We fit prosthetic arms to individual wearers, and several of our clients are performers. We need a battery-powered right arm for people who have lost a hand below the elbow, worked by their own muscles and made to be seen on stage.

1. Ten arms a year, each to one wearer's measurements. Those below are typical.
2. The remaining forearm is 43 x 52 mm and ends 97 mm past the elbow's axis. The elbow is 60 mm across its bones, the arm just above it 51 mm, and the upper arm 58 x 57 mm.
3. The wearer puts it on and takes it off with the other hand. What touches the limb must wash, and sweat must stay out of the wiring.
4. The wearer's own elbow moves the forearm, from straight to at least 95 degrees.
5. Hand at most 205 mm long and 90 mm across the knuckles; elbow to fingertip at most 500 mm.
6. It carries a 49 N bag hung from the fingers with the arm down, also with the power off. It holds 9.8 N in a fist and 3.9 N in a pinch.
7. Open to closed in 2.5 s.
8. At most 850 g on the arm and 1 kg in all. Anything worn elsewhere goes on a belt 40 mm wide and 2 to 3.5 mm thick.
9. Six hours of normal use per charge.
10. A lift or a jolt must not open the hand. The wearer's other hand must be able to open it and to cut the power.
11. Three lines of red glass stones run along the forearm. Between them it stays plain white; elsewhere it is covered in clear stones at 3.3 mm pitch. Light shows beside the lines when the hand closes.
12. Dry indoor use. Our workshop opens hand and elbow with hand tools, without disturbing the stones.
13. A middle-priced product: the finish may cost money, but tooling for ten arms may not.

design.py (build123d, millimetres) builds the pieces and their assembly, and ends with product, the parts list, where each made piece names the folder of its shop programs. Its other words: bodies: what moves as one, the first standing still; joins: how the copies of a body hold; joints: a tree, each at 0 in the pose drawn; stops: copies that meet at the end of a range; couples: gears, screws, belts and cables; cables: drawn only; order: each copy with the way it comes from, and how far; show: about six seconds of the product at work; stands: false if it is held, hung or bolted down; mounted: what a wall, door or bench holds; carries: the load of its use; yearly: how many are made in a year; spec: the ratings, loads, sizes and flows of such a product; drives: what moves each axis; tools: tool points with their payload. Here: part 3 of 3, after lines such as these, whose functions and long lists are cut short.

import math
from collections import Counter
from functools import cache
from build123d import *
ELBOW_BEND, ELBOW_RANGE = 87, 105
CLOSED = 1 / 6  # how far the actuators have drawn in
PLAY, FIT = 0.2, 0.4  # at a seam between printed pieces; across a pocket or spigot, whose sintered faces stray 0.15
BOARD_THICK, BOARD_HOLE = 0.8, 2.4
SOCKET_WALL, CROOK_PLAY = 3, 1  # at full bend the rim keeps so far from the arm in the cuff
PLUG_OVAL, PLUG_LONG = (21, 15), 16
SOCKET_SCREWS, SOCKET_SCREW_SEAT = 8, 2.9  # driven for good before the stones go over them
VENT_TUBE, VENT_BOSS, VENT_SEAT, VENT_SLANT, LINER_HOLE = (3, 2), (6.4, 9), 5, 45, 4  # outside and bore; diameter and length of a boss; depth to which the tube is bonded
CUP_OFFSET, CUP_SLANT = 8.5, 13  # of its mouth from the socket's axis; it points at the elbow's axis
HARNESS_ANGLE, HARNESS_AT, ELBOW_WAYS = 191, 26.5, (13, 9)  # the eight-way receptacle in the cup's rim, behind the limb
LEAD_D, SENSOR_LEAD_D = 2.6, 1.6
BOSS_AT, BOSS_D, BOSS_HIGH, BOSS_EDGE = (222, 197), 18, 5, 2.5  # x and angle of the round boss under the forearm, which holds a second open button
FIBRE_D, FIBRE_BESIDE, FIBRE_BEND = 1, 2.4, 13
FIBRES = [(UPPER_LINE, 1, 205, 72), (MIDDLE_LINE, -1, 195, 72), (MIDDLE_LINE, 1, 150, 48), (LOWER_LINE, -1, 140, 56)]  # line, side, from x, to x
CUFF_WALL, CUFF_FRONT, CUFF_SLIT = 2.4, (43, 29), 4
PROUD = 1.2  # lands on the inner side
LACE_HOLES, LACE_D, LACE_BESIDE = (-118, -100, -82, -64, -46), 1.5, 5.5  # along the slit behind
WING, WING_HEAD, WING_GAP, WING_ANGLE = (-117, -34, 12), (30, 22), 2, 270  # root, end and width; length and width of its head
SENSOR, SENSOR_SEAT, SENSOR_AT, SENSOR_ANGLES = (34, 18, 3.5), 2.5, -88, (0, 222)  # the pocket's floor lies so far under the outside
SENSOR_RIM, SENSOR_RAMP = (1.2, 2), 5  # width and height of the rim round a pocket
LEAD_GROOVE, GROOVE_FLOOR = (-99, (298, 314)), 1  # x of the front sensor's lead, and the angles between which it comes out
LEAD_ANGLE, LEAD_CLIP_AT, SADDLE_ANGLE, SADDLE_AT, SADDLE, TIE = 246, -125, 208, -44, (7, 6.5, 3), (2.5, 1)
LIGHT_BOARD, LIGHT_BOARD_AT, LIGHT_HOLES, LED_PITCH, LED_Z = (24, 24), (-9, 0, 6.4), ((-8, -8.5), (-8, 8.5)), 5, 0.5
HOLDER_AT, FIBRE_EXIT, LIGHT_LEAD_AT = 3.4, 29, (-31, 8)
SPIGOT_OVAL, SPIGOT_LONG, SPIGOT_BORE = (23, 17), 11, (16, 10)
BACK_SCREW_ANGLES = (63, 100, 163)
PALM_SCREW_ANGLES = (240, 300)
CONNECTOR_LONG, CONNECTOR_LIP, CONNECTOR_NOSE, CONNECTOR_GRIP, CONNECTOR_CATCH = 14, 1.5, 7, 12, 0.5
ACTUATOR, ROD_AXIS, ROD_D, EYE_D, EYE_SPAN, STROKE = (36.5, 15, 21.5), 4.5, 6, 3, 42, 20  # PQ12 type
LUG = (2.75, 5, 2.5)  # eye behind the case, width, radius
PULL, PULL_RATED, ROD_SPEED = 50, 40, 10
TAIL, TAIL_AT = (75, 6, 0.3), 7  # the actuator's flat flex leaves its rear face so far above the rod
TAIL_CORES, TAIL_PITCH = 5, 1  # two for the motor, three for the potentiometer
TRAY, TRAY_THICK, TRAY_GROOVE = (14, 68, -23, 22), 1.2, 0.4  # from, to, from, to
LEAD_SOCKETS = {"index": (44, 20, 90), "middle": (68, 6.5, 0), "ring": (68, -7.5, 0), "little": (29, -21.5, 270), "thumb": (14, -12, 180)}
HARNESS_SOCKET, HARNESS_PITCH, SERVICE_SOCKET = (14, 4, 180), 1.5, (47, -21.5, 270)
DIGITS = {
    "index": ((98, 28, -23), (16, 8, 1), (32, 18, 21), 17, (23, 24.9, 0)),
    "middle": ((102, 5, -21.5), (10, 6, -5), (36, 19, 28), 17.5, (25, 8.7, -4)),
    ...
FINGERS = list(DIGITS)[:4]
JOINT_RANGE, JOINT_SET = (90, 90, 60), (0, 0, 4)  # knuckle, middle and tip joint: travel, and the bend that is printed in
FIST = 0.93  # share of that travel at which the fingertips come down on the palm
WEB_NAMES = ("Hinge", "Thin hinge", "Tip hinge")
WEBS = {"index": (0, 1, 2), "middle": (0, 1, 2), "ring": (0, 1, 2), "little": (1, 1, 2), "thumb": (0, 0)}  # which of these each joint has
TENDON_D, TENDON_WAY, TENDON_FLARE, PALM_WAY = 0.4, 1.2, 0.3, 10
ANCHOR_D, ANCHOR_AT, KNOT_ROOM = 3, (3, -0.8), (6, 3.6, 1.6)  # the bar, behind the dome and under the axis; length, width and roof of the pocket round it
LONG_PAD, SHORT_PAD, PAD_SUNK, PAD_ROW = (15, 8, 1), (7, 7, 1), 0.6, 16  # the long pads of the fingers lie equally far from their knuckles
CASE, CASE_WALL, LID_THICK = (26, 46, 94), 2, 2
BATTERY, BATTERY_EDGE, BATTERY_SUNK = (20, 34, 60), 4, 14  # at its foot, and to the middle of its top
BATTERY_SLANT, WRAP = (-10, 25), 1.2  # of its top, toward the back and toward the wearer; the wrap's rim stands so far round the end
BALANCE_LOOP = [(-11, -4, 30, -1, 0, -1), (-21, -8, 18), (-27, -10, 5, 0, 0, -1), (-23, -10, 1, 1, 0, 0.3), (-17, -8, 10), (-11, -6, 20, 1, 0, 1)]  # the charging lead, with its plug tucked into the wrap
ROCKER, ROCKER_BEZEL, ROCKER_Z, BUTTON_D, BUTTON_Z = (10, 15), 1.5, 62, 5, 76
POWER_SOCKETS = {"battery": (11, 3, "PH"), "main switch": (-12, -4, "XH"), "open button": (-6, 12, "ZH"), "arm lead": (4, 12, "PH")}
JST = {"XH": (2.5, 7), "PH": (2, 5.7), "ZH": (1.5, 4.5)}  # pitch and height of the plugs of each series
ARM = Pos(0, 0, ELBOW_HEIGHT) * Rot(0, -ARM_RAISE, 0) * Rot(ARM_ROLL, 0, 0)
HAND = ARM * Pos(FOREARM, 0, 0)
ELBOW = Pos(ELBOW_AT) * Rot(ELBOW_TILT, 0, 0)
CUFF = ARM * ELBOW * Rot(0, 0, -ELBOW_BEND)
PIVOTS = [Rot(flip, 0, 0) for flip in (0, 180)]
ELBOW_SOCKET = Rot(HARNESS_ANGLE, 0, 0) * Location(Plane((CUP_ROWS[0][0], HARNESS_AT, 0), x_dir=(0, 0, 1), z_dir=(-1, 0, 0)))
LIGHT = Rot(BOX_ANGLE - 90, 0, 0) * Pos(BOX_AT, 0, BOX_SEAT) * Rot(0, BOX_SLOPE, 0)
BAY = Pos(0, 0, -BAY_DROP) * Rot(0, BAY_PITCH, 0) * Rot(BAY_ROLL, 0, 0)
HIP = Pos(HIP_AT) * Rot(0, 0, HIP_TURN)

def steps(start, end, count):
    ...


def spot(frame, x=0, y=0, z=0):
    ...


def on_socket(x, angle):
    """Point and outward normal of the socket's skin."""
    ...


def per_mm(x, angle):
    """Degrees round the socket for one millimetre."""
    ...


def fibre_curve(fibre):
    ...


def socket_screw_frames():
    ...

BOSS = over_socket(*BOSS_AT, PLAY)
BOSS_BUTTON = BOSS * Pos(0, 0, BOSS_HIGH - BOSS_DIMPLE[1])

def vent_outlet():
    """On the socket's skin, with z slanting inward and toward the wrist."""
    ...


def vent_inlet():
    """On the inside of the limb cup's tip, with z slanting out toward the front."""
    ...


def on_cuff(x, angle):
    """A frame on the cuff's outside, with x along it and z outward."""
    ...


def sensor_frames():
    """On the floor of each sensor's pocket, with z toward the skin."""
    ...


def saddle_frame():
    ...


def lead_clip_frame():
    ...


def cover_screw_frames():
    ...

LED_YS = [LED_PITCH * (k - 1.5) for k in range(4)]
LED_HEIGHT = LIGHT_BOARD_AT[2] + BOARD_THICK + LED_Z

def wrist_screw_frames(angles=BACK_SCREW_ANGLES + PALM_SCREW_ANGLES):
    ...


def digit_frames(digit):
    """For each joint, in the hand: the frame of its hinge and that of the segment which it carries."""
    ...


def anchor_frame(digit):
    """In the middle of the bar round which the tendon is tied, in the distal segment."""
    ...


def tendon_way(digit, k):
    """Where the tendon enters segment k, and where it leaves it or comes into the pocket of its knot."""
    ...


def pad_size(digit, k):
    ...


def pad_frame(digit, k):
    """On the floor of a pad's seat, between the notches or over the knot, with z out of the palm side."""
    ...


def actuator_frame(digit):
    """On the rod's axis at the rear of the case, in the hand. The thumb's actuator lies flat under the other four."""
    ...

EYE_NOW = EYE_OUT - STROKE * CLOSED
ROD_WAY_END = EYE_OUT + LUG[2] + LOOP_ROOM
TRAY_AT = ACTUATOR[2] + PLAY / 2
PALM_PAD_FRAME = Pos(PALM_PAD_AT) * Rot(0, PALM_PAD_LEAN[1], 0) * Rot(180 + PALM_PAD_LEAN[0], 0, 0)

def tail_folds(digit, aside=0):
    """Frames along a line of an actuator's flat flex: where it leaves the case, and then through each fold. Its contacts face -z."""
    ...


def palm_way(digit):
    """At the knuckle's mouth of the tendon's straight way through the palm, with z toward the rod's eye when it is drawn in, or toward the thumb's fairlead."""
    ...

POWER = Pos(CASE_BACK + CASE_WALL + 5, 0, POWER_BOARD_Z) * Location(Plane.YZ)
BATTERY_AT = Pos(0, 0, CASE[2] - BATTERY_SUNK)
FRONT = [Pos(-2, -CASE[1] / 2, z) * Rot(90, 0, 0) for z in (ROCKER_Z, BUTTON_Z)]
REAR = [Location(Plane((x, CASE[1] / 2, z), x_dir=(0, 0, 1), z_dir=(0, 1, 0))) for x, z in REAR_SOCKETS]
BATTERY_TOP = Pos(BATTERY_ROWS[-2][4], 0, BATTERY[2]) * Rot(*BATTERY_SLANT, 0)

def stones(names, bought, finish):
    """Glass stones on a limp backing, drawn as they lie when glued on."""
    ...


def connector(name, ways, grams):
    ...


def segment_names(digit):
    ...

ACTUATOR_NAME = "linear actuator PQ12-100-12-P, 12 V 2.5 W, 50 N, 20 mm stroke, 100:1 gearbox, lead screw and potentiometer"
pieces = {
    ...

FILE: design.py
    **stones(["Outer mesh", "Under mesh", "Inner mesh", "Top mesh", "Cover mesh"], "crystal mesh, foiled clear stones at 3.3 mm pitch, cut from the sheet", "silver"),
    **stones(["Upper red line", "Middle red line", "Lower red line", "Outer red hook", "Inner red hook"], "crystal banding, one row of red stones, cut from the reel", "#b3122c plastic"),
    **stones(["Clear hook"], "crystal banding, one row of clear stones, cut from the reel", "silver"),
    "Actuator case": {"bought": ACTUATOR_NAME, "finish": "black plastic", "grams": 13},
    "Actuator rod": {"bought": ACTUATOR_NAME, "finish": "aluminium", "grams": 2},
    "Muscle sensor": {"bought": "EMG sensor 5 V 9 mA, three dry stainless electrodes, rectified output, potted in the workshop", "finish": "white plastic", "grams": 5},
    "Liner": {"bought": "prosthetic silicone liner, 2 mm, trimmed to length and punched at the tip", "material": "silicone", "finish": "white plastic"},
    "Vent tube": {"bought": "soft PVC tube 3 x 2, cut from the reel", "material": "PVC", "finish": "clear", "flexible": True},
    "Cuff strap": {"bought": "hook-and-loop strap 15 x 150, woven, without stretch", "material": "fabric", "finish": "white plastic"},
    "Cable tie": {"bought": "cable tie 2.5 x 100", "material": "PA6", "finish": "white plastic", "flexible": True},
    **connector("Elbow", 8, 2),
    **connector("Arm", 3, 1),
    **connector("Battery", 2, 1),
    "Battery": {"bought": "lithium-polymer battery 3S 11.1 V 1000 mAh in soft wrap, with protection circuit and thermistor", "finish": "#66667a plastic", "grams": 85},
    "Main switch": {"bought": "rocker switch KCD11, 10 x 15, 24 V 3 A", "finish": "black plastic", "grams": 2},
    "Battery tape": {"bought": "self-adhesive foam tape 12 x 1", "material": "foam", "finish": "black rubber"},
    "Open button": {"bought": "push button M5 x 0.5, momentary, 24 V 50 mA", "finish": "grey plastic", "grams": 1, "threads": [{"male": True, "d": BUTTON_D, "pitch": 0.5, "from": [0, 0, 0], "to": [0, 0, -9]}]},
    "Button nut": {"bought": "panel nut M5 x 0.5", "material": "brass C360", "finish": "nickel", "threads": [{"male": False, "d": BUTTON_D, "pitch": 0.5, "from": [0, 0, 0], "to": [0, 0, -1.5]}]},
    "Short screw": {"bought": "TAPPING 2.2x6.5"},
    "Long screw": {"bought": "TAPPING 2.2x9.5"},
    "Socket screw": {"bought": "TAPPING 2.9x9.5"},
    "Wrist screw": {"bought": "ISO7380 M3x6", "finish": "blackened steel"},
    "Pivot screw": {"bought": "ISO7380 M3x8", "finish": "stainless steel"},
    "Wave washer": {"bought": "wave spring washer for a 625 bearing, 11 x 15.8 x 0.15, free height 1.3, 30 N/mm", "material": "stainless spring steel 301", "finish": "stainless steel"},
    "Insert": {"bought": "INSERT M3x4"},
}


def copies(name, first, last=None):
    return [f"{name}-{k}" for k in range(first, (last or first) + 1)]


def at(frame, x=0, y=0, z=0):
    return list(spot(frame, x, y, z))


def way(frame, x=0, y=0, z=0):
    return list((spot(frame, x, y, z) - frame.position).normalized())


def put(names, frame, *direction, travel=30):
    return {"put": [names] if isinstance(names, str) else names, "from": way(frame, *direction), "travel": travel}


def each(names, frames, travel=20):
    """One step for each copy, from the +z of its frame."""
    return [put(name, frame, 0, 0, 1, travel=travel) for name, frame in zip(names, frames)]


def cable(d, finish, *legs):
    """Each leg is (body, frame, points in that frame); a point may end in its direction."""
    marks = [(body, spot(frame, *tuple(point)[:3]), way(frame, *tuple(point)[3:]) if len(tuple(point)) > 3 else None) for body, frame, points in legs for point in points]
    through = []
    for k, (body, point, heading) in enumerate(marks):
        before, after = marks[max(k - 1, 0)][1], marks[min(k + 1, len(marks) - 1)][1]
        through.append([body, list(point), heading or list(((point - before) / ((point - before).length or 1) + (after - point) / ((after - point).length or 1)).normalized())])
    return {"d": d, "finish": finish, "through": through}


SOCKET_STONES = ["Upper red line-1", "Middle red line-1", "Lower red line-1", "Outer mesh-1", "Under mesh-1", "Inner mesh-1", "Top mesh-1"]
HAND_STONES = ["Outer red hook-1", "Inner red hook-1", "Clear hook-1"]

bodies = {
    "upper arm": ["Cuff-1"],
    "forearm": [
        "Socket-1", "Limb cup-1", "Liner-1", "Vent tube-1", "Elbow receptacle-1", "Elbow plug-1", "Light box-1", "Light board-1", "Box cover-1", "Cover mesh-1", "Wrist adaptor-1",
        "Palm-1", "Palm pad-1", "Tray-1", "Control board-1", "Back cover-1", "Back panel-1", "Button boss-1", "Open button-1", "Button nut-1",
        *SOCKET_STONES, *HAND_STONES, *copies("Pivot bush", 1, 2), *copies("Pivot screw", 1, 2), *copies("Short screw", 1, 6), *copies("Long screw", 1, 5), *copies("Socket screw", 1, SOCKET_SCREWS),
        *copies("Insert", 1, 5), *copies("Wrist screw", 1, 5), *copies("Actuator case", 1, 5),
    ],
}
# The wave washers only take up the play and damp the swing; it is the wearer's own limb that moves and holds the elbow
joints = [{"name": "elbow", "type": "hinge", "on": "upper arm", "moves": "forearm", "at": at(ARM * ELBOW), "axis": way(ARM * ELBOW, z=1), "range": [-ELBOW_BEND, ELBOW_RANGE - ELBOW_BEND], "holds_by": ["Wave washer-1", "Pivot bush-1"]}]
joins = [
    # the knurled inserts are melted into their holes
    *[[name, "Wrist adaptor-1", "press"] for name in copies("Insert", 1, 5)],
    *[[name, "Cuff-1", "glue"] for name in copies("Muscle sensor", 1, 2)],  # tape on its back keeps each in its pocket while the arm is off
    ["Cuff strap-1", "Cuff-1", "sew"],
    ["Cable tie-1", "Cuff-1", "tie"],
    *[[f"Pivot screw-{k}", f"Pivot bush-{k}", "glue"] for k in (1, 2)],  # low-strength thread lock
    *[[name, "Socket-1", "glue"] for name in ["Limb cup-1", "Button boss-1", *SOCKET_STONES]],
    ["Liner-1", "Limb cup-1", "press"],  # it clings, and peels out
    *[["Vent tube-1", name, "glue"] for name in ("Limb cup-1", "Socket-1")],
    ["Elbow receptacle-1", "Limb cup-1", "snap"],
    ["Cover mesh-1", "Box cover-1", "glue"],
    ["Palm pad-1", "Palm-1", "glue"],
    *[[name, "Back cover-1", "glue"] for name in ["Back panel-1", *HAND_STONES]],
    *[[f"{name} plug-1", f"{name} receptacle-1", "snap"] for name in ("Elbow", "Arm", "Battery")],
    *[[name, "Hip case-1", "snap"] for name in ("Main switch-1", "Arm receptacle-1", "Battery receptacle-1")],
    ["Battery tape-1", "Battery-1", "glue"],
    ["Battery tape-1", "Hip case-1", "press"],  # the squeezed foam grips, and the battery pulls out by hand for charging
]
numbers = Counter()


def next_copy(name):
    numbers[name] += 1
    return f"{name}-{numbers[name]}"


couples, drives, digit_steps, actuator_steps, pad_steps = [], [], {}, {}, []
for number, digit in enumerate(DIGITS, 1):
    slide, parent, motor = f"{digit} drive", "forearm", HAND * actuator_frame(digit)
    unit = [f"Actuator case-{number}", f"Actuator rod-{number}"]
    bodies[f"{digit} rod"] = [unit[1]]
    joints.append({"name": slide, "type": "slide", "on": "forearm", "moves": f"{digit} rod", "at": at(motor, EYE_NOW), "axis": way(motor, -1), "range": [-STROKE * CLOSED, STROKE * (1 - CLOSED)]})
    # Rated for a fifth of the time, and the speed is that without load
    drives.append({"joint": slide, "by": unit, "rated": PULL_RATED, "peak": PULL, "speed": ROD_SPEED})
    actuator_steps[digit] = put(unit, HAND * BAY, 0, 0, 1, travel=45)
    digit_steps[digit], carrier = [], "Palm-1"
    for k, (name, (pivot, carried)) in enumerate(zip(segment_names(digit), digit_frames(digit))):
        pivot, carried = HAND * pivot, HAND * carried
        strip, body, copy, travel = next_copy(WEB_NAMES[WEBS[digit][k]]), name.lower(), f"{name}-1", JOINT_RANGE[k]
        joint, soft = f"{digit} {('knuckle', 'middle joint', 'tip joint')[k]}", next_copy("Long pad" if pad_size(digit, k) == LONG_PAD else "Short pad")
        bodies[parent].append(strip)
        bodies[body] = [copy, soft]
        joints.append({"name": joint, "type": "hinge", "on": parent, "moves": body, "at": at(pivot), "axis": way(pivot, y=1), "range": [-travel * CLOSED, travel * (1 - CLOSED)], "flexes": strip})
        # The joints of a digit share one tendon freely, so that it wraps round what it holds. An empty fist takes 17.5 mm
        # and a grip round a handle about 13, and the rest of the stroke is kept for the tendon's stretch
        couples.append({"follows": joint, "drive": slide, "ratio": travel / STROKE * (FIST if digit in FINGERS else 1), "cable": True})
        joins += [[soft, copy, "glue"], [strip, carrier, "snap"], [strip, copy, "snap"]]
        digit_steps[digit] += [put(strip, pivot, 1, 0, 0, travel=16), put(copy, pivot, 1, 0, 0, travel=16)]
        # the pads go on last, once the tendon is tied taut with its rod fully out; that on the tip peels off to tie a new one
        pad_steps.append(put(soft, carried * pad_frame(digit, k), 0, 0, 1, travel=10))
        parent, carrier = body, copy


def tendon(digit):
    """From the knot behind the bar in the fingertip to the rod, through its eye and back."""
    in_palm = (actuator_frame(digit).inverse() * palm_way(digit)).position.X - ROD_WAY_END
    wrap = (ANCHOR_D + TENDON_D) / 2

    def strand(side):
        beside_rod, apart = side * (ROD_D + TENDON_D) / 2, Vector(0, side * TENDON_D / 2, 0)
        hitch = [((EYE_D - TENDON_D) / 2, 0.8 * beside_rod, 0), (EYE_D / 2 + TENDON_D, beside_rod, 0), (LUG[2] + TENDON_D / 2, 0.7 * beside_rod, 0), apart + Vector(LUG[2] + 2 * TENDON_D, 0, 0)]
        legs = [(f"{digit} rod", HAND * actuator_frame(digit) * Pos(EYE_NOW, 0, 0), hitch)]
        legs.append(("forearm", HAND * palm_way(digit), [apart + Vector(0, 0, z) for z in (in_palm + 0.5, in_palm / 2, 0)]))
        for k, (name, (_, carried)) in enumerate(zip(segment_names(digit), digit_frames(digit))):
            entry, leave = tendon_way(digit, k)
            legs.append((name.lower(), HAND * carried, [entry + apart + (leave - entry) * t for t in (0, 0.2, 0.8, 1)]))
        rise = [(-0.8 * wrap, 0, 0.6 * wrap, 0.6, 0, 0.8)] if side > 0 else []
        legs.append((name.lower(), HAND * carried * anchor_frame(digit), [*rise, (0, 0, side * wrap, 1, 0, 0), (wrap, 0, 0, 0, 0, -side)]))
        return legs

    turned = lambda point: (*point[:3], *(-v for v in point[3:]))
    return cable(TENDON_D, "white plastic", *[(body, frame, [turned(tuple(point)) for point in points[::-1]]) for body, frame, points in strand(1)[::-1]], *strand(-1))


def flat_lead(digit, core):
    """One of the five cores of the flat flex from an actuator's rear face to its socket on the board."""
    aside, (x, y, facing) = (TAIL_CORES // 2 - core) * TAIL_PITCH, LEAD_SOCKETS[digit]
    mouth = BAY * Pos(x, y, TRAY_AT + TRAY_THICK + BOARD_THICK + 1) * Rot(0, 0, facing + 180) * Pos(0, aside)
    marks = [mark for fold in tail_folds(digit, aside) for mark in fold]
    return cable(TAIL[2], "#c8842a plastic", *[("forearm", HAND * mark, [(0, 0, 0, 1, 0, 0)]) for mark in (*marks, mouth)])


def over_cuff(d, *places):
    """The leg of a lead that lies on the cuff's outside, through places (x, angle)."""
    return "upper arm", CUFF, [spot(on_cuff(*place), z=PROUD + d / 2) for place in places]


def to_elbow(y, d):
    """Under the cable tie, then down the back of the cuff to the elbow plug, with slack for the full bend."""
    on_saddle = [(x, y, SADDLE[2] + d / 2, 1, 0, 0) for x in (-SADDLE[0] / 2, SADDLE[0] / 2)]
    slack = [("upper arm", CUFF, [(-23 - y / 2, -31, y - 12, 1, -0.5, 0.9)]), ("forearm", ARM * ELBOW, [(y / 2 - 9, -35, y, 1.5, -1, -2)])]
    into_plug = [(-y, 0, CONNECTOR_LIP + CONNECTOR_GRIP, 0, 0, -1)]
    return [("upper arm", CUFF * saddle_frame(), on_saddle), *slack, ("forearm", ARM * ELBOW_SOCKET, into_plug)]


def fibre_run(number):
    """From its LED into the socket, round in a half circle and out to its groove, where it is bonded."""
    y, path = LED_YS[3 - number], fibre_curve(FIBRES[number])
    inlet = path @ 0
    x, inward = max(inlet.X + 17, 215), -Vector(0, inlet.Y, inlet.Z).normalized()
    middle = Vector(x, 0, 0) + inward * 1.5
    half_circle = [(*(middle + inward * FIBRE_BEND), 1, 0, 0), (*(middle + Vector(FIBRE_BEND, 0, 0)), *-inward), (*(middle - inward * FIBRE_BEND), -1, 0, 0)]
    in_box = [(HOLDER_AT, y, LED_HEIGHT, 1, 0, 0), (HOLDER_AT + 3, y, LED_HEIGHT, 1, 0, 0), (FIBRE_EXIT, y * 0.8, -1, 1, 0, -0.9)]
    return cable(FIBRE_D, "clear", ("forearm", ARM * LIGHT, in_box), ("forearm", ARM, [*half_circle, *((*(path @ t), *(path % t)) for t in steps(0, 0.99, 12))]))


def to_control_board(pin, z=0):
    """Through the wrist adaptor to the eight-way plug on the board: 11.1 V, ground, 5 V, sensor ground, two muscle signals, button, lights.
    A branch lies z beside its wire in the wrist, and joins it ahead of the plug, whose crimps take one wire each."""
    y, (u, v, _) = (3.5 - pin) * HARNESS_PITCH, HARNESS_SOCKET
    in_wrist = [(-PLUG_LONG, y, z, 1, 0, 0), (0, y, z, 1, 0, 0), (SPIGOT_LONG + 0.5, 3 + y, 6, 1, 0.3, 1.6)]
    return [("forearm", HAND, in_wrist), ("forearm", HAND * BAY, [(u, v + y, TRAY_AT + TRAY_THICK + BOARD_THICK + 1, 1, 0, 0)])]


def hand_wire(pin, finish):
    """One of seven from the elbow receptacle, along the inside of the socket."""
    y = (3 - pin) * HARNESS_PITCH
    inside = [point - normal * (SOCKET_WALL + 4) for point, normal in (on_socket(x, angle - y * per_mm(x, angle)) for x, angle in ((75, HARNESS_ANGLE + 15), (120, 235), (190, 250)))]
    return cable(0.8, finish, ("forearm", ARM * ELBOW_SOCKET, [(-y, 0, -CONNECTOR_LONG, 0, 0, -1)]), ("forearm", ARM, inside), *to_control_board(pin))


def light_lead(finish, y, pin):
    """From the light board, down through the socket's wall and on to the harness plug. The red one is soldered to the supply wire in the adaptor's bore, under heat-shrink."""
    rear, hole = LIGHT_BOARD_AT[0] - LIGHT_BOARD[0] / 2, (LIGHT_LEAD_AT[0], LIGHT_LEAD_AT[1] + y)
    in_box = [(rear, y, LIGHT_BOARD_AT[2] + 2.5, -1, 0, 0), (*hole, 2, 0, 0, -1), (*hole, -4, 0, 0, -1), (-15, 4 + y, -18, 1, 0, 0)]
    return cable(1, finish, ("forearm", ARM * LIGHT, in_box), *to_control_board(pin, 1.2))


def button_lead(finish, y, pin):
    """From the button under the forearm to the wire from the hip, to which it is soldered in the adaptor's bore, under heat-shrink."""
    return cable(0.8, finish, ("forearm", ARM * BOSS_BUTTON, [(0, y, -9, 0, 0, -1)]), ("forearm", ARM, [(BOSS_AT[0] + 12, y - 12, -4, 1, 0.4, 0.1)]), *to_control_board(pin, -1.2))


def power_pin(socket, pin):
    """The leg of a lead at a plug on the power board, so many half pitches from its middle."""
    x, y, series = POWER_SOCKETS[socket]
    pitch, high = JST[series]
    return "upper arm", HIP * POWER, [(x + pin * pitch / 2, y, BOARD_THICK + high, 0, 0, -1)]


def battery_lead(finish, pin, rise):
    """From the open end of the wrap in a loop over the battery, down its back and into its plug."""
    top, rear, end = BATTERY_AT.position.Z + BATTERY[2], CASE[1] / 2, CONNECTOR_LIP + CONNECTOR_GRIP
    bight = [(3 + pin, 0, top + rise, 1, 1, 0), (9.5 - 1.5 * pin, 14, top + 3, 0, 0.6, -1), (2 - 1.5 * pin, rear + 5, top - 25, -0.2, 0.4, -1)]
    into_plug = [(10 + 1.5 * pin, 0, end + 9 - pin, -1, 0, 0), (1.5 * pin, 0, end, 0, 0, -1)]
    return cable(1.8, finish, ("upper arm", HIP * BATTERY_AT * BATTERY_TOP, [(2 * pin - 4, -9, -WRAP, -0.4, 0, 1)]), ("upper arm", HIP, bight), ("upper arm", HIP * REAR[0], into_plug))


def pigtail(frame, socket, pin, finish):
    """From a receptacle in the rear wall to its plug on the power board."""
    x, y, series = POWER_SOCKETS[socket]
    behind = [(1.5 * pin, 0, -CONNECTOR_LONG, 0, 0, -1), (1.5 * pin - 4, 1, -CONNECTOR_LONG - 5 - pin / 2, -1, 0.15, 0)]
    return cable(1.2, finish, ("upper arm", HIP * frame, behind), ("upper arm", HIP * POWER, [(x + pin, y + 5, BOARD_THICK + JST[series][1] + 5.5, 0, -1, 0)] if socket == "battery" else []), power_pin(socket, pin))


def panel_lead(frame, terminal, socket, pin):
    return cable(1, "red plastic", ("upper arm", HIP * frame, [(*terminal, 0, 0, -1)]), power_pin(socket, pin))


def lace_rung(k):
    """Along the bore, out through one hole, flat across the slit and in through the other."""
    half = [(-2.5, 1, -CUFF_WALL - LACE_D), (0, 1, -CUFF_WALL - PLAY), (0, 1, -LACE_D / 2), (0, 0.5, LACE_D / 2)]
    rung = half + [(-x, -share, z) for x, share, z in half[::-1]]
    return [spot(on_cuff(LACE_HOLES[k], 180), x, share * LACE_BESIDE * (-1) ** k, z) for x, share, z in rung]


# Supply rails
#   11.1 V (12.6 V full), 1.2 A at most: battery > battery plug > 2 A fuse on the power board > main switch, which is the stop > arm plug > supply lead > elbow plug > control board.
#   The motors run only while a grip changes, so the mean is about 0.14 A, and a charge lasts about 7 hours.
#   5 V, 0.06 A: regulator on the control board, for the controller, the five potentiometers and the two muscle sensors.
# Motors: five at 12 V, 0.21 A stalled, each on its own DRV8870 bridge (3.6 A) by its flat flex, which also carries its potentiometer to an analogue input.
# Brakes: none; each lead screw holds 35 N without current, and gives way above that, so a hand can pry a digit open.
# Muscle sensors: two three-core screened leads to analogue inputs, through the elbow plug.
#   A twitch of the biceps closes the hand. Only two twitches of the triceps with the biceps at rest open it, so that a lift or a jolt lets nothing fall.
# Open buttons: the one at the hip by the third core of the supply lead, the one under the forearm by two wires through the wrist, both from one digital input to ground.
# Lights: two strings of two blue LEDs, 0.03 A from 11.1 V, switched by a transistor on the control board; light lead through the wrist.
cables = [
    *[tendon(digit) for digit in DIGITS],
    *[flat_lead(digit, core) for digit in DIGITS for core in range(TAIL_CORES)],
    *[fibre_run(number) for number in range(len(FIBRES))],
    *[hand_wire(pin, f"{colour} plastic") for pin, colour in enumerate(("red", "black", "orange", "black", "grey", "white", "yellow"))],
    light_lead("red plastic", 0.6, 0),
    light_lead("black plastic", -0.6, 7),
    button_lead("black plastic", 1, 1),
    button_lead("yellow plastic", -1, 6),
    # three-core supply lead: up the wearer's back to the shoulder, so that raising the arm draws no more of it, and down the outside of the cuff
    cable(
        LEAD_D, "#e6c4bc plastic",
        ("upper arm", HIP * REAR[1], [(0, 0, CONNECTOR_LIP + CONNECTOR_GRIP, 0, 0, 1), (14, 1, 26, 1, 0, 0)]),
        ("upper arm", HIP, [(14, 40, 103), (34, 38, 132), (72, 50, 220), (58, 60, 300)]),
        ("upper arm", CUFF * lead_clip_frame(), [(-130, 0, 22), (-80, 0, 5), (-12, 0, 0.5, 1, 0, 0), (0, 0, 0, 1, 0, 0)]),
        over_cuff(LEAD_D, (-95, LEAD_ANGLE), (-78, LEAD_ANGLE - 2), (-62, SADDLE_ANGLE + 12)),
        *to_elbow(0, LEAD_D),
    ),
    cable(
        SENSOR_LEAD_D, "white plastic",
        ("upper arm", CUFF * sensor_frames()[0], [(LEAD_GROOVE[0] - SENSOR_AT, -SENSOR[1] / 2, SENSOR[2] / 2)]),
        ("upper arm", CUFF, [spot(on_cuff(LEAD_GROOVE[0], LEAD_GROOVE[1][1] + before), z=-GROOVE_FLOOR - SENSOR_LEAD_D / 2) for before in (14, 0)]),
        over_cuff(SENSOR_LEAD_D, (LEAD_GROOVE[0], LEAD_GROOVE[1][0] - 4), (-95, WING_ANGLE - 8), (-78, LEAD_ANGLE + 3), (-62, SADDLE_ANGLE + 18)),  # across the wing's root
        *to_elbow(-(LEAD_D + SENSOR_LEAD_D) / 2, SENSOR_LEAD_D),
    ),
    cable(
        SENSOR_LEAD_D, "white plastic",
        ("upper arm", CUFF * sensor_frames()[1] * Pos(SENSOR[0] / 2, 0), [(0, 0, SENSOR[2] / 2, 1, 0, 0), (2 * SENSOR_RAMP - 1, 0, -SENSOR_SEAT - SENSOR_LEAD_D)]),
        *to_elbow((LEAD_D + SENSOR_LEAD_D) / 2, SENSOR_LEAD_D),
    ),
    battery_lead("red plastic", -1, 21),
    battery_lead("black plastic", 1, 15),
    cable(1.2, "red plastic", ("upper arm", HIP * BATTERY_AT, BALANCE_LOOP)),
    *[pigtail(REAR[0], "battery", pin, f"{colour} plastic") for pin, colour in ((-1, "red"), (1, "black"))],
    *[pigtail(REAR[1], "arm lead", pin, f"{colour} plastic") for pin, colour in ((-2, "red"), (0, "black"), (2, "yellow"))],
    *[panel_lead(FRONT[0], (0, 2.5 * pin, -15), "main switch", pin) for pin in (-1, 1)],
    *[panel_lead(FRONT[1], (pin, 0, -9), "open button", pin) for pin in (-1, 1)],
    # the elastic lace is knotted inside, and draws the top of the cuff and its sensors onto the arm
    cable(LACE_D, "#f0a050 rubber", ("upper arm", CUFF, [point for k in range(len(LACE_HOLES)) for point in lace_rung(k)])),
]

up_bay = HAND * BAY
order = [
    {"put": ["Cuff-1"]},
    *[{"put": [name], "path": [[15 * v for v in way(CUFF * frame, z=1)], [75 * v for v in way(CUFF, -1)]]} for name, frame in zip(copies("Muscle sensor", 1, 2), sensor_frames())],
    {"put": ["Cuff strap-1"], "in_place": "threaded"},
    {"put": ["Cable tie-1"], "in_place": "tied"},
    {"group": "cup", "steps": [{"put": ["Limb cup-1"]}, put("Elbow receptacle-1", ARM * ELBOW_SOCKET, 0, 0, 1)]},
    {"group": "adaptor", "steps": [
        {"put": ["Wrist adaptor-1"]},
        *each(copies("Insert", 1, 5), [HAND * frame for frame in wrist_screw_frames()]),
    ]},
    {"group": "boss", "steps": [{"put": ["Button boss-1"]}, put("Open button-1", ARM * BOSS, 0, 0, 1), put("Button nut-1", ARM * BOSS, 0, 0, -1)]},
    {"group": "hand", "steps": [
        {"put": ["Palm-1"]},
        put("Palm pad-1", HAND * PALM_PAD_FRAME, 0, 0, 1, travel=10),
        *[step for digit in DIGITS for step in digit_steps[digit]],
        *[actuator_steps[digit] for digit in ("thumb", *FINGERS)],
        *pad_steps,
        *each(["Tray-1", "Control board-1", *copies("Long screw", 1, 3)], [up_bay] * 5),
    ]},
    {"group": "back", "steps": [{"put": ["Back cover-1"]}, *each(["Back panel-1", *HAND_STONES], [HAND] * 4)]},
    {"group": "forearm", "steps": [
        {"put": ["Socket-1"]},
        put("@cup", ARM, -1, 0, 0, travel=110),  # its harness hangs out of the open wrist
        {"put": ["Vent tube-1"], "in_place": "threaded"},
        put("Liner-1", ARM * ELBOW * Rot(0, 0, -CUP_SLANT), -1, 0, 0, travel=85),
        put("@boss", ARM * BOSS, 0, 0, 1),
        put("@adaptor", HAND, 1, 0, 0),
        *each(copies("Socket screw", 1, SOCKET_SCREWS), [ARM * frame for frame in socket_screw_frames()]),
        *each(["Light box-1", *copies("Short screw", 1, 2), "Light board-1", *copies("Short screw", 3, 4), "Box cover-1"], [ARM * LIGHT] * 7),
        *each(copies("Short screw", 5, 6), [ARM * LIGHT * frame for frame in cover_screw_frames()]),
        *[put(name, ARM * Rot(angle, 0, 0), 0, 1, 0) for name, angle in zip(SOCKET_STONES, (42, 52, 105, 125, 190, 263, 22))],
        put("Cover mesh-1", ARM * LIGHT, 0, 0, 1),
        put("@hand", HAND, 1, 0, 0, travel=40),
        *each(copies("Wrist screw", 4, 5), [HAND * frame for frame in wrist_screw_frames(PALM_SCREW_ANGLES)]),
        put("@back", up_bay, 0, 0, 1, travel=45),
        put(copies("Long screw", 4, 5), up_bay, 0, 0, -1),
        *each(copies("Wrist screw", 1, 3), [HAND * frame for frame in wrist_screw_frames(BACK_SCREW_ANGLES)]),
    ]},
    put("@forearm", CUFF, 1, 0, 0, travel=80),
    *[
        step for k, frame in enumerate(PIVOTS, 1) for step in (
            *({"put": [f"{name}-{k}"], "path": [[25 * v for v in way(CUFF * frame, z=-1)], [150 * v for v in way(CUFF, -1)]]} for name in ("Wave washer", "Pivot bush")),
            put(f"Pivot screw-{k}", CUFF * frame, 0, 0, 1),
        )
    ],
    put("Elbow plug-1", ARM * ELBOW_SOCKET, 0, 0, 1),
    {"group": "lid", "steps": [{"put": ["Hip lid-1"]}, put("Belt clip-1", HIP, 1, 0, 0), put(copies("Short screw", 11, 12), HIP, -1, 0, 0)]},
    {"group": "battery", "steps": [{"put": ["Battery-1"]}, {"put": ["Battery tape-1"], "in_place": "wound"}]},
    {"group": "hip pack", "steps": [
        {"put": ["Hip case-1"]},
        put("Power board-1", HIP, 1, 0, 0),
        put(copies("Short screw", 7, 10), HIP, 1, 0, 0),
        put(["Main switch-1", "Open button-2"], HIP, 0, -1, 0),
        {"put": ["Button nut-2"], "path": [[length * v for v in way(HIP, *axis)] for length, axis in ((8, (0, 1, 0)), (4, (0, 0, -1)), (30, (1, 0, 0)))]},
        put(["Battery receptacle-1", "Arm receptacle-1"], HIP, 0, 1, 0),
        put("@lid", HIP, 1, 0, 0),
        put(copies("Long screw", 6, 8), HIP, 1, 0, 0),
        put("@battery", HIP, 0, 0, 1),
        put(["Battery plug-1", "Arm plug-1"], HIP, 0, 1, 0),
    ]},
    put("@hip pack", HIP, -1, 0, 0, travel=40),
]


def grip(*shares):
    """How far index, middle, ring, little and thumb are closed."""
    return {f"{digit} drive": STROKE * (share - CLOSED) for digit, share in zip(DIGITS, shares)}


product = {
    "name": "Crystal-covered myoelectric arm",
    "yearly": 10,
    "pieces": pieces,
    "bodies": bodies,
    "joins": joins,
    "joints": joints,
    "stops": [{"joint": "elbow", "at": end, "between": ["Socket-1", "Cuff-1"]} for end in joints[0]["range"]],
    "couples": couples,
    "drives": drives,
    # 49 N in a palm grip, which hangs on the first segments of the four fingers; 9.8 N on the four fingertips of a fist; 3.9 N at the thumb in a pinch
    "tools": [
        {"on": "Palm-1", "at": at(HAND, 78, 0, -45), "payload_kg": 5},
        *[{"on": f"{segment_names(digit)[0]}-1", "at": at(HAND * digit_frames(digit)[0][1] * pad_frame(digit, 0)), "payload_kg": 5 / len(FINGERS)} for digit in FINGERS],
        *[{"on": f"{segment_names(digit)[-1]}-1", "at": at(HAND * digit_frames(digit)[-1][1] * anchor_frame(digit)), "payload_kg": 0.4 if digit == "thumb" else 0.25} for digit in DIGITS],
    ],
    "cables": cables,
    "order": order,
    "show": [
        {"move": {"elbow": -40, **grip(0, 0, 0, 0, 0)}, "seconds": 0.8},
        {"move": grip(0.81, 0.4, 0.4, 0.4, 0.8), "seconds": 1.8},  # pinch
        {"move": grip(0.81, 0.6, 0.6, 0.6, 0.6), "seconds": 0.6},  # the thumb makes way
        {"move": grip(1, 1, 1, 1, 0.73), "seconds": 1.3},  # fist
        {"light": True, "move": {"elbow": 15}, "seconds": 0.8},
        {"move": {"elbow": 0, **grip(*[CLOSED] * 5)}, "seconds": 1.8},
    ],
    "stands": False,
    "mounted": ["Cuff-1", "Belt clip-1"],  # worn on the upper arm and on a belt
    "carries": [{"on": [f"{segment_names(digit)[0]}-1" for digit in FINGERS], "newtons": 49}],
    "spec": {
        "grams": 905, "volts": 11.1, "watts": 13,
        "flows": [{"of": "air", "bar": 0.01, "in": at(ARM * vent_inlet(), z=2), "out": at(ARM * vent_outlet(), z=2), "bore": VENT_TUBE[1] - PLAY}],
    },
}
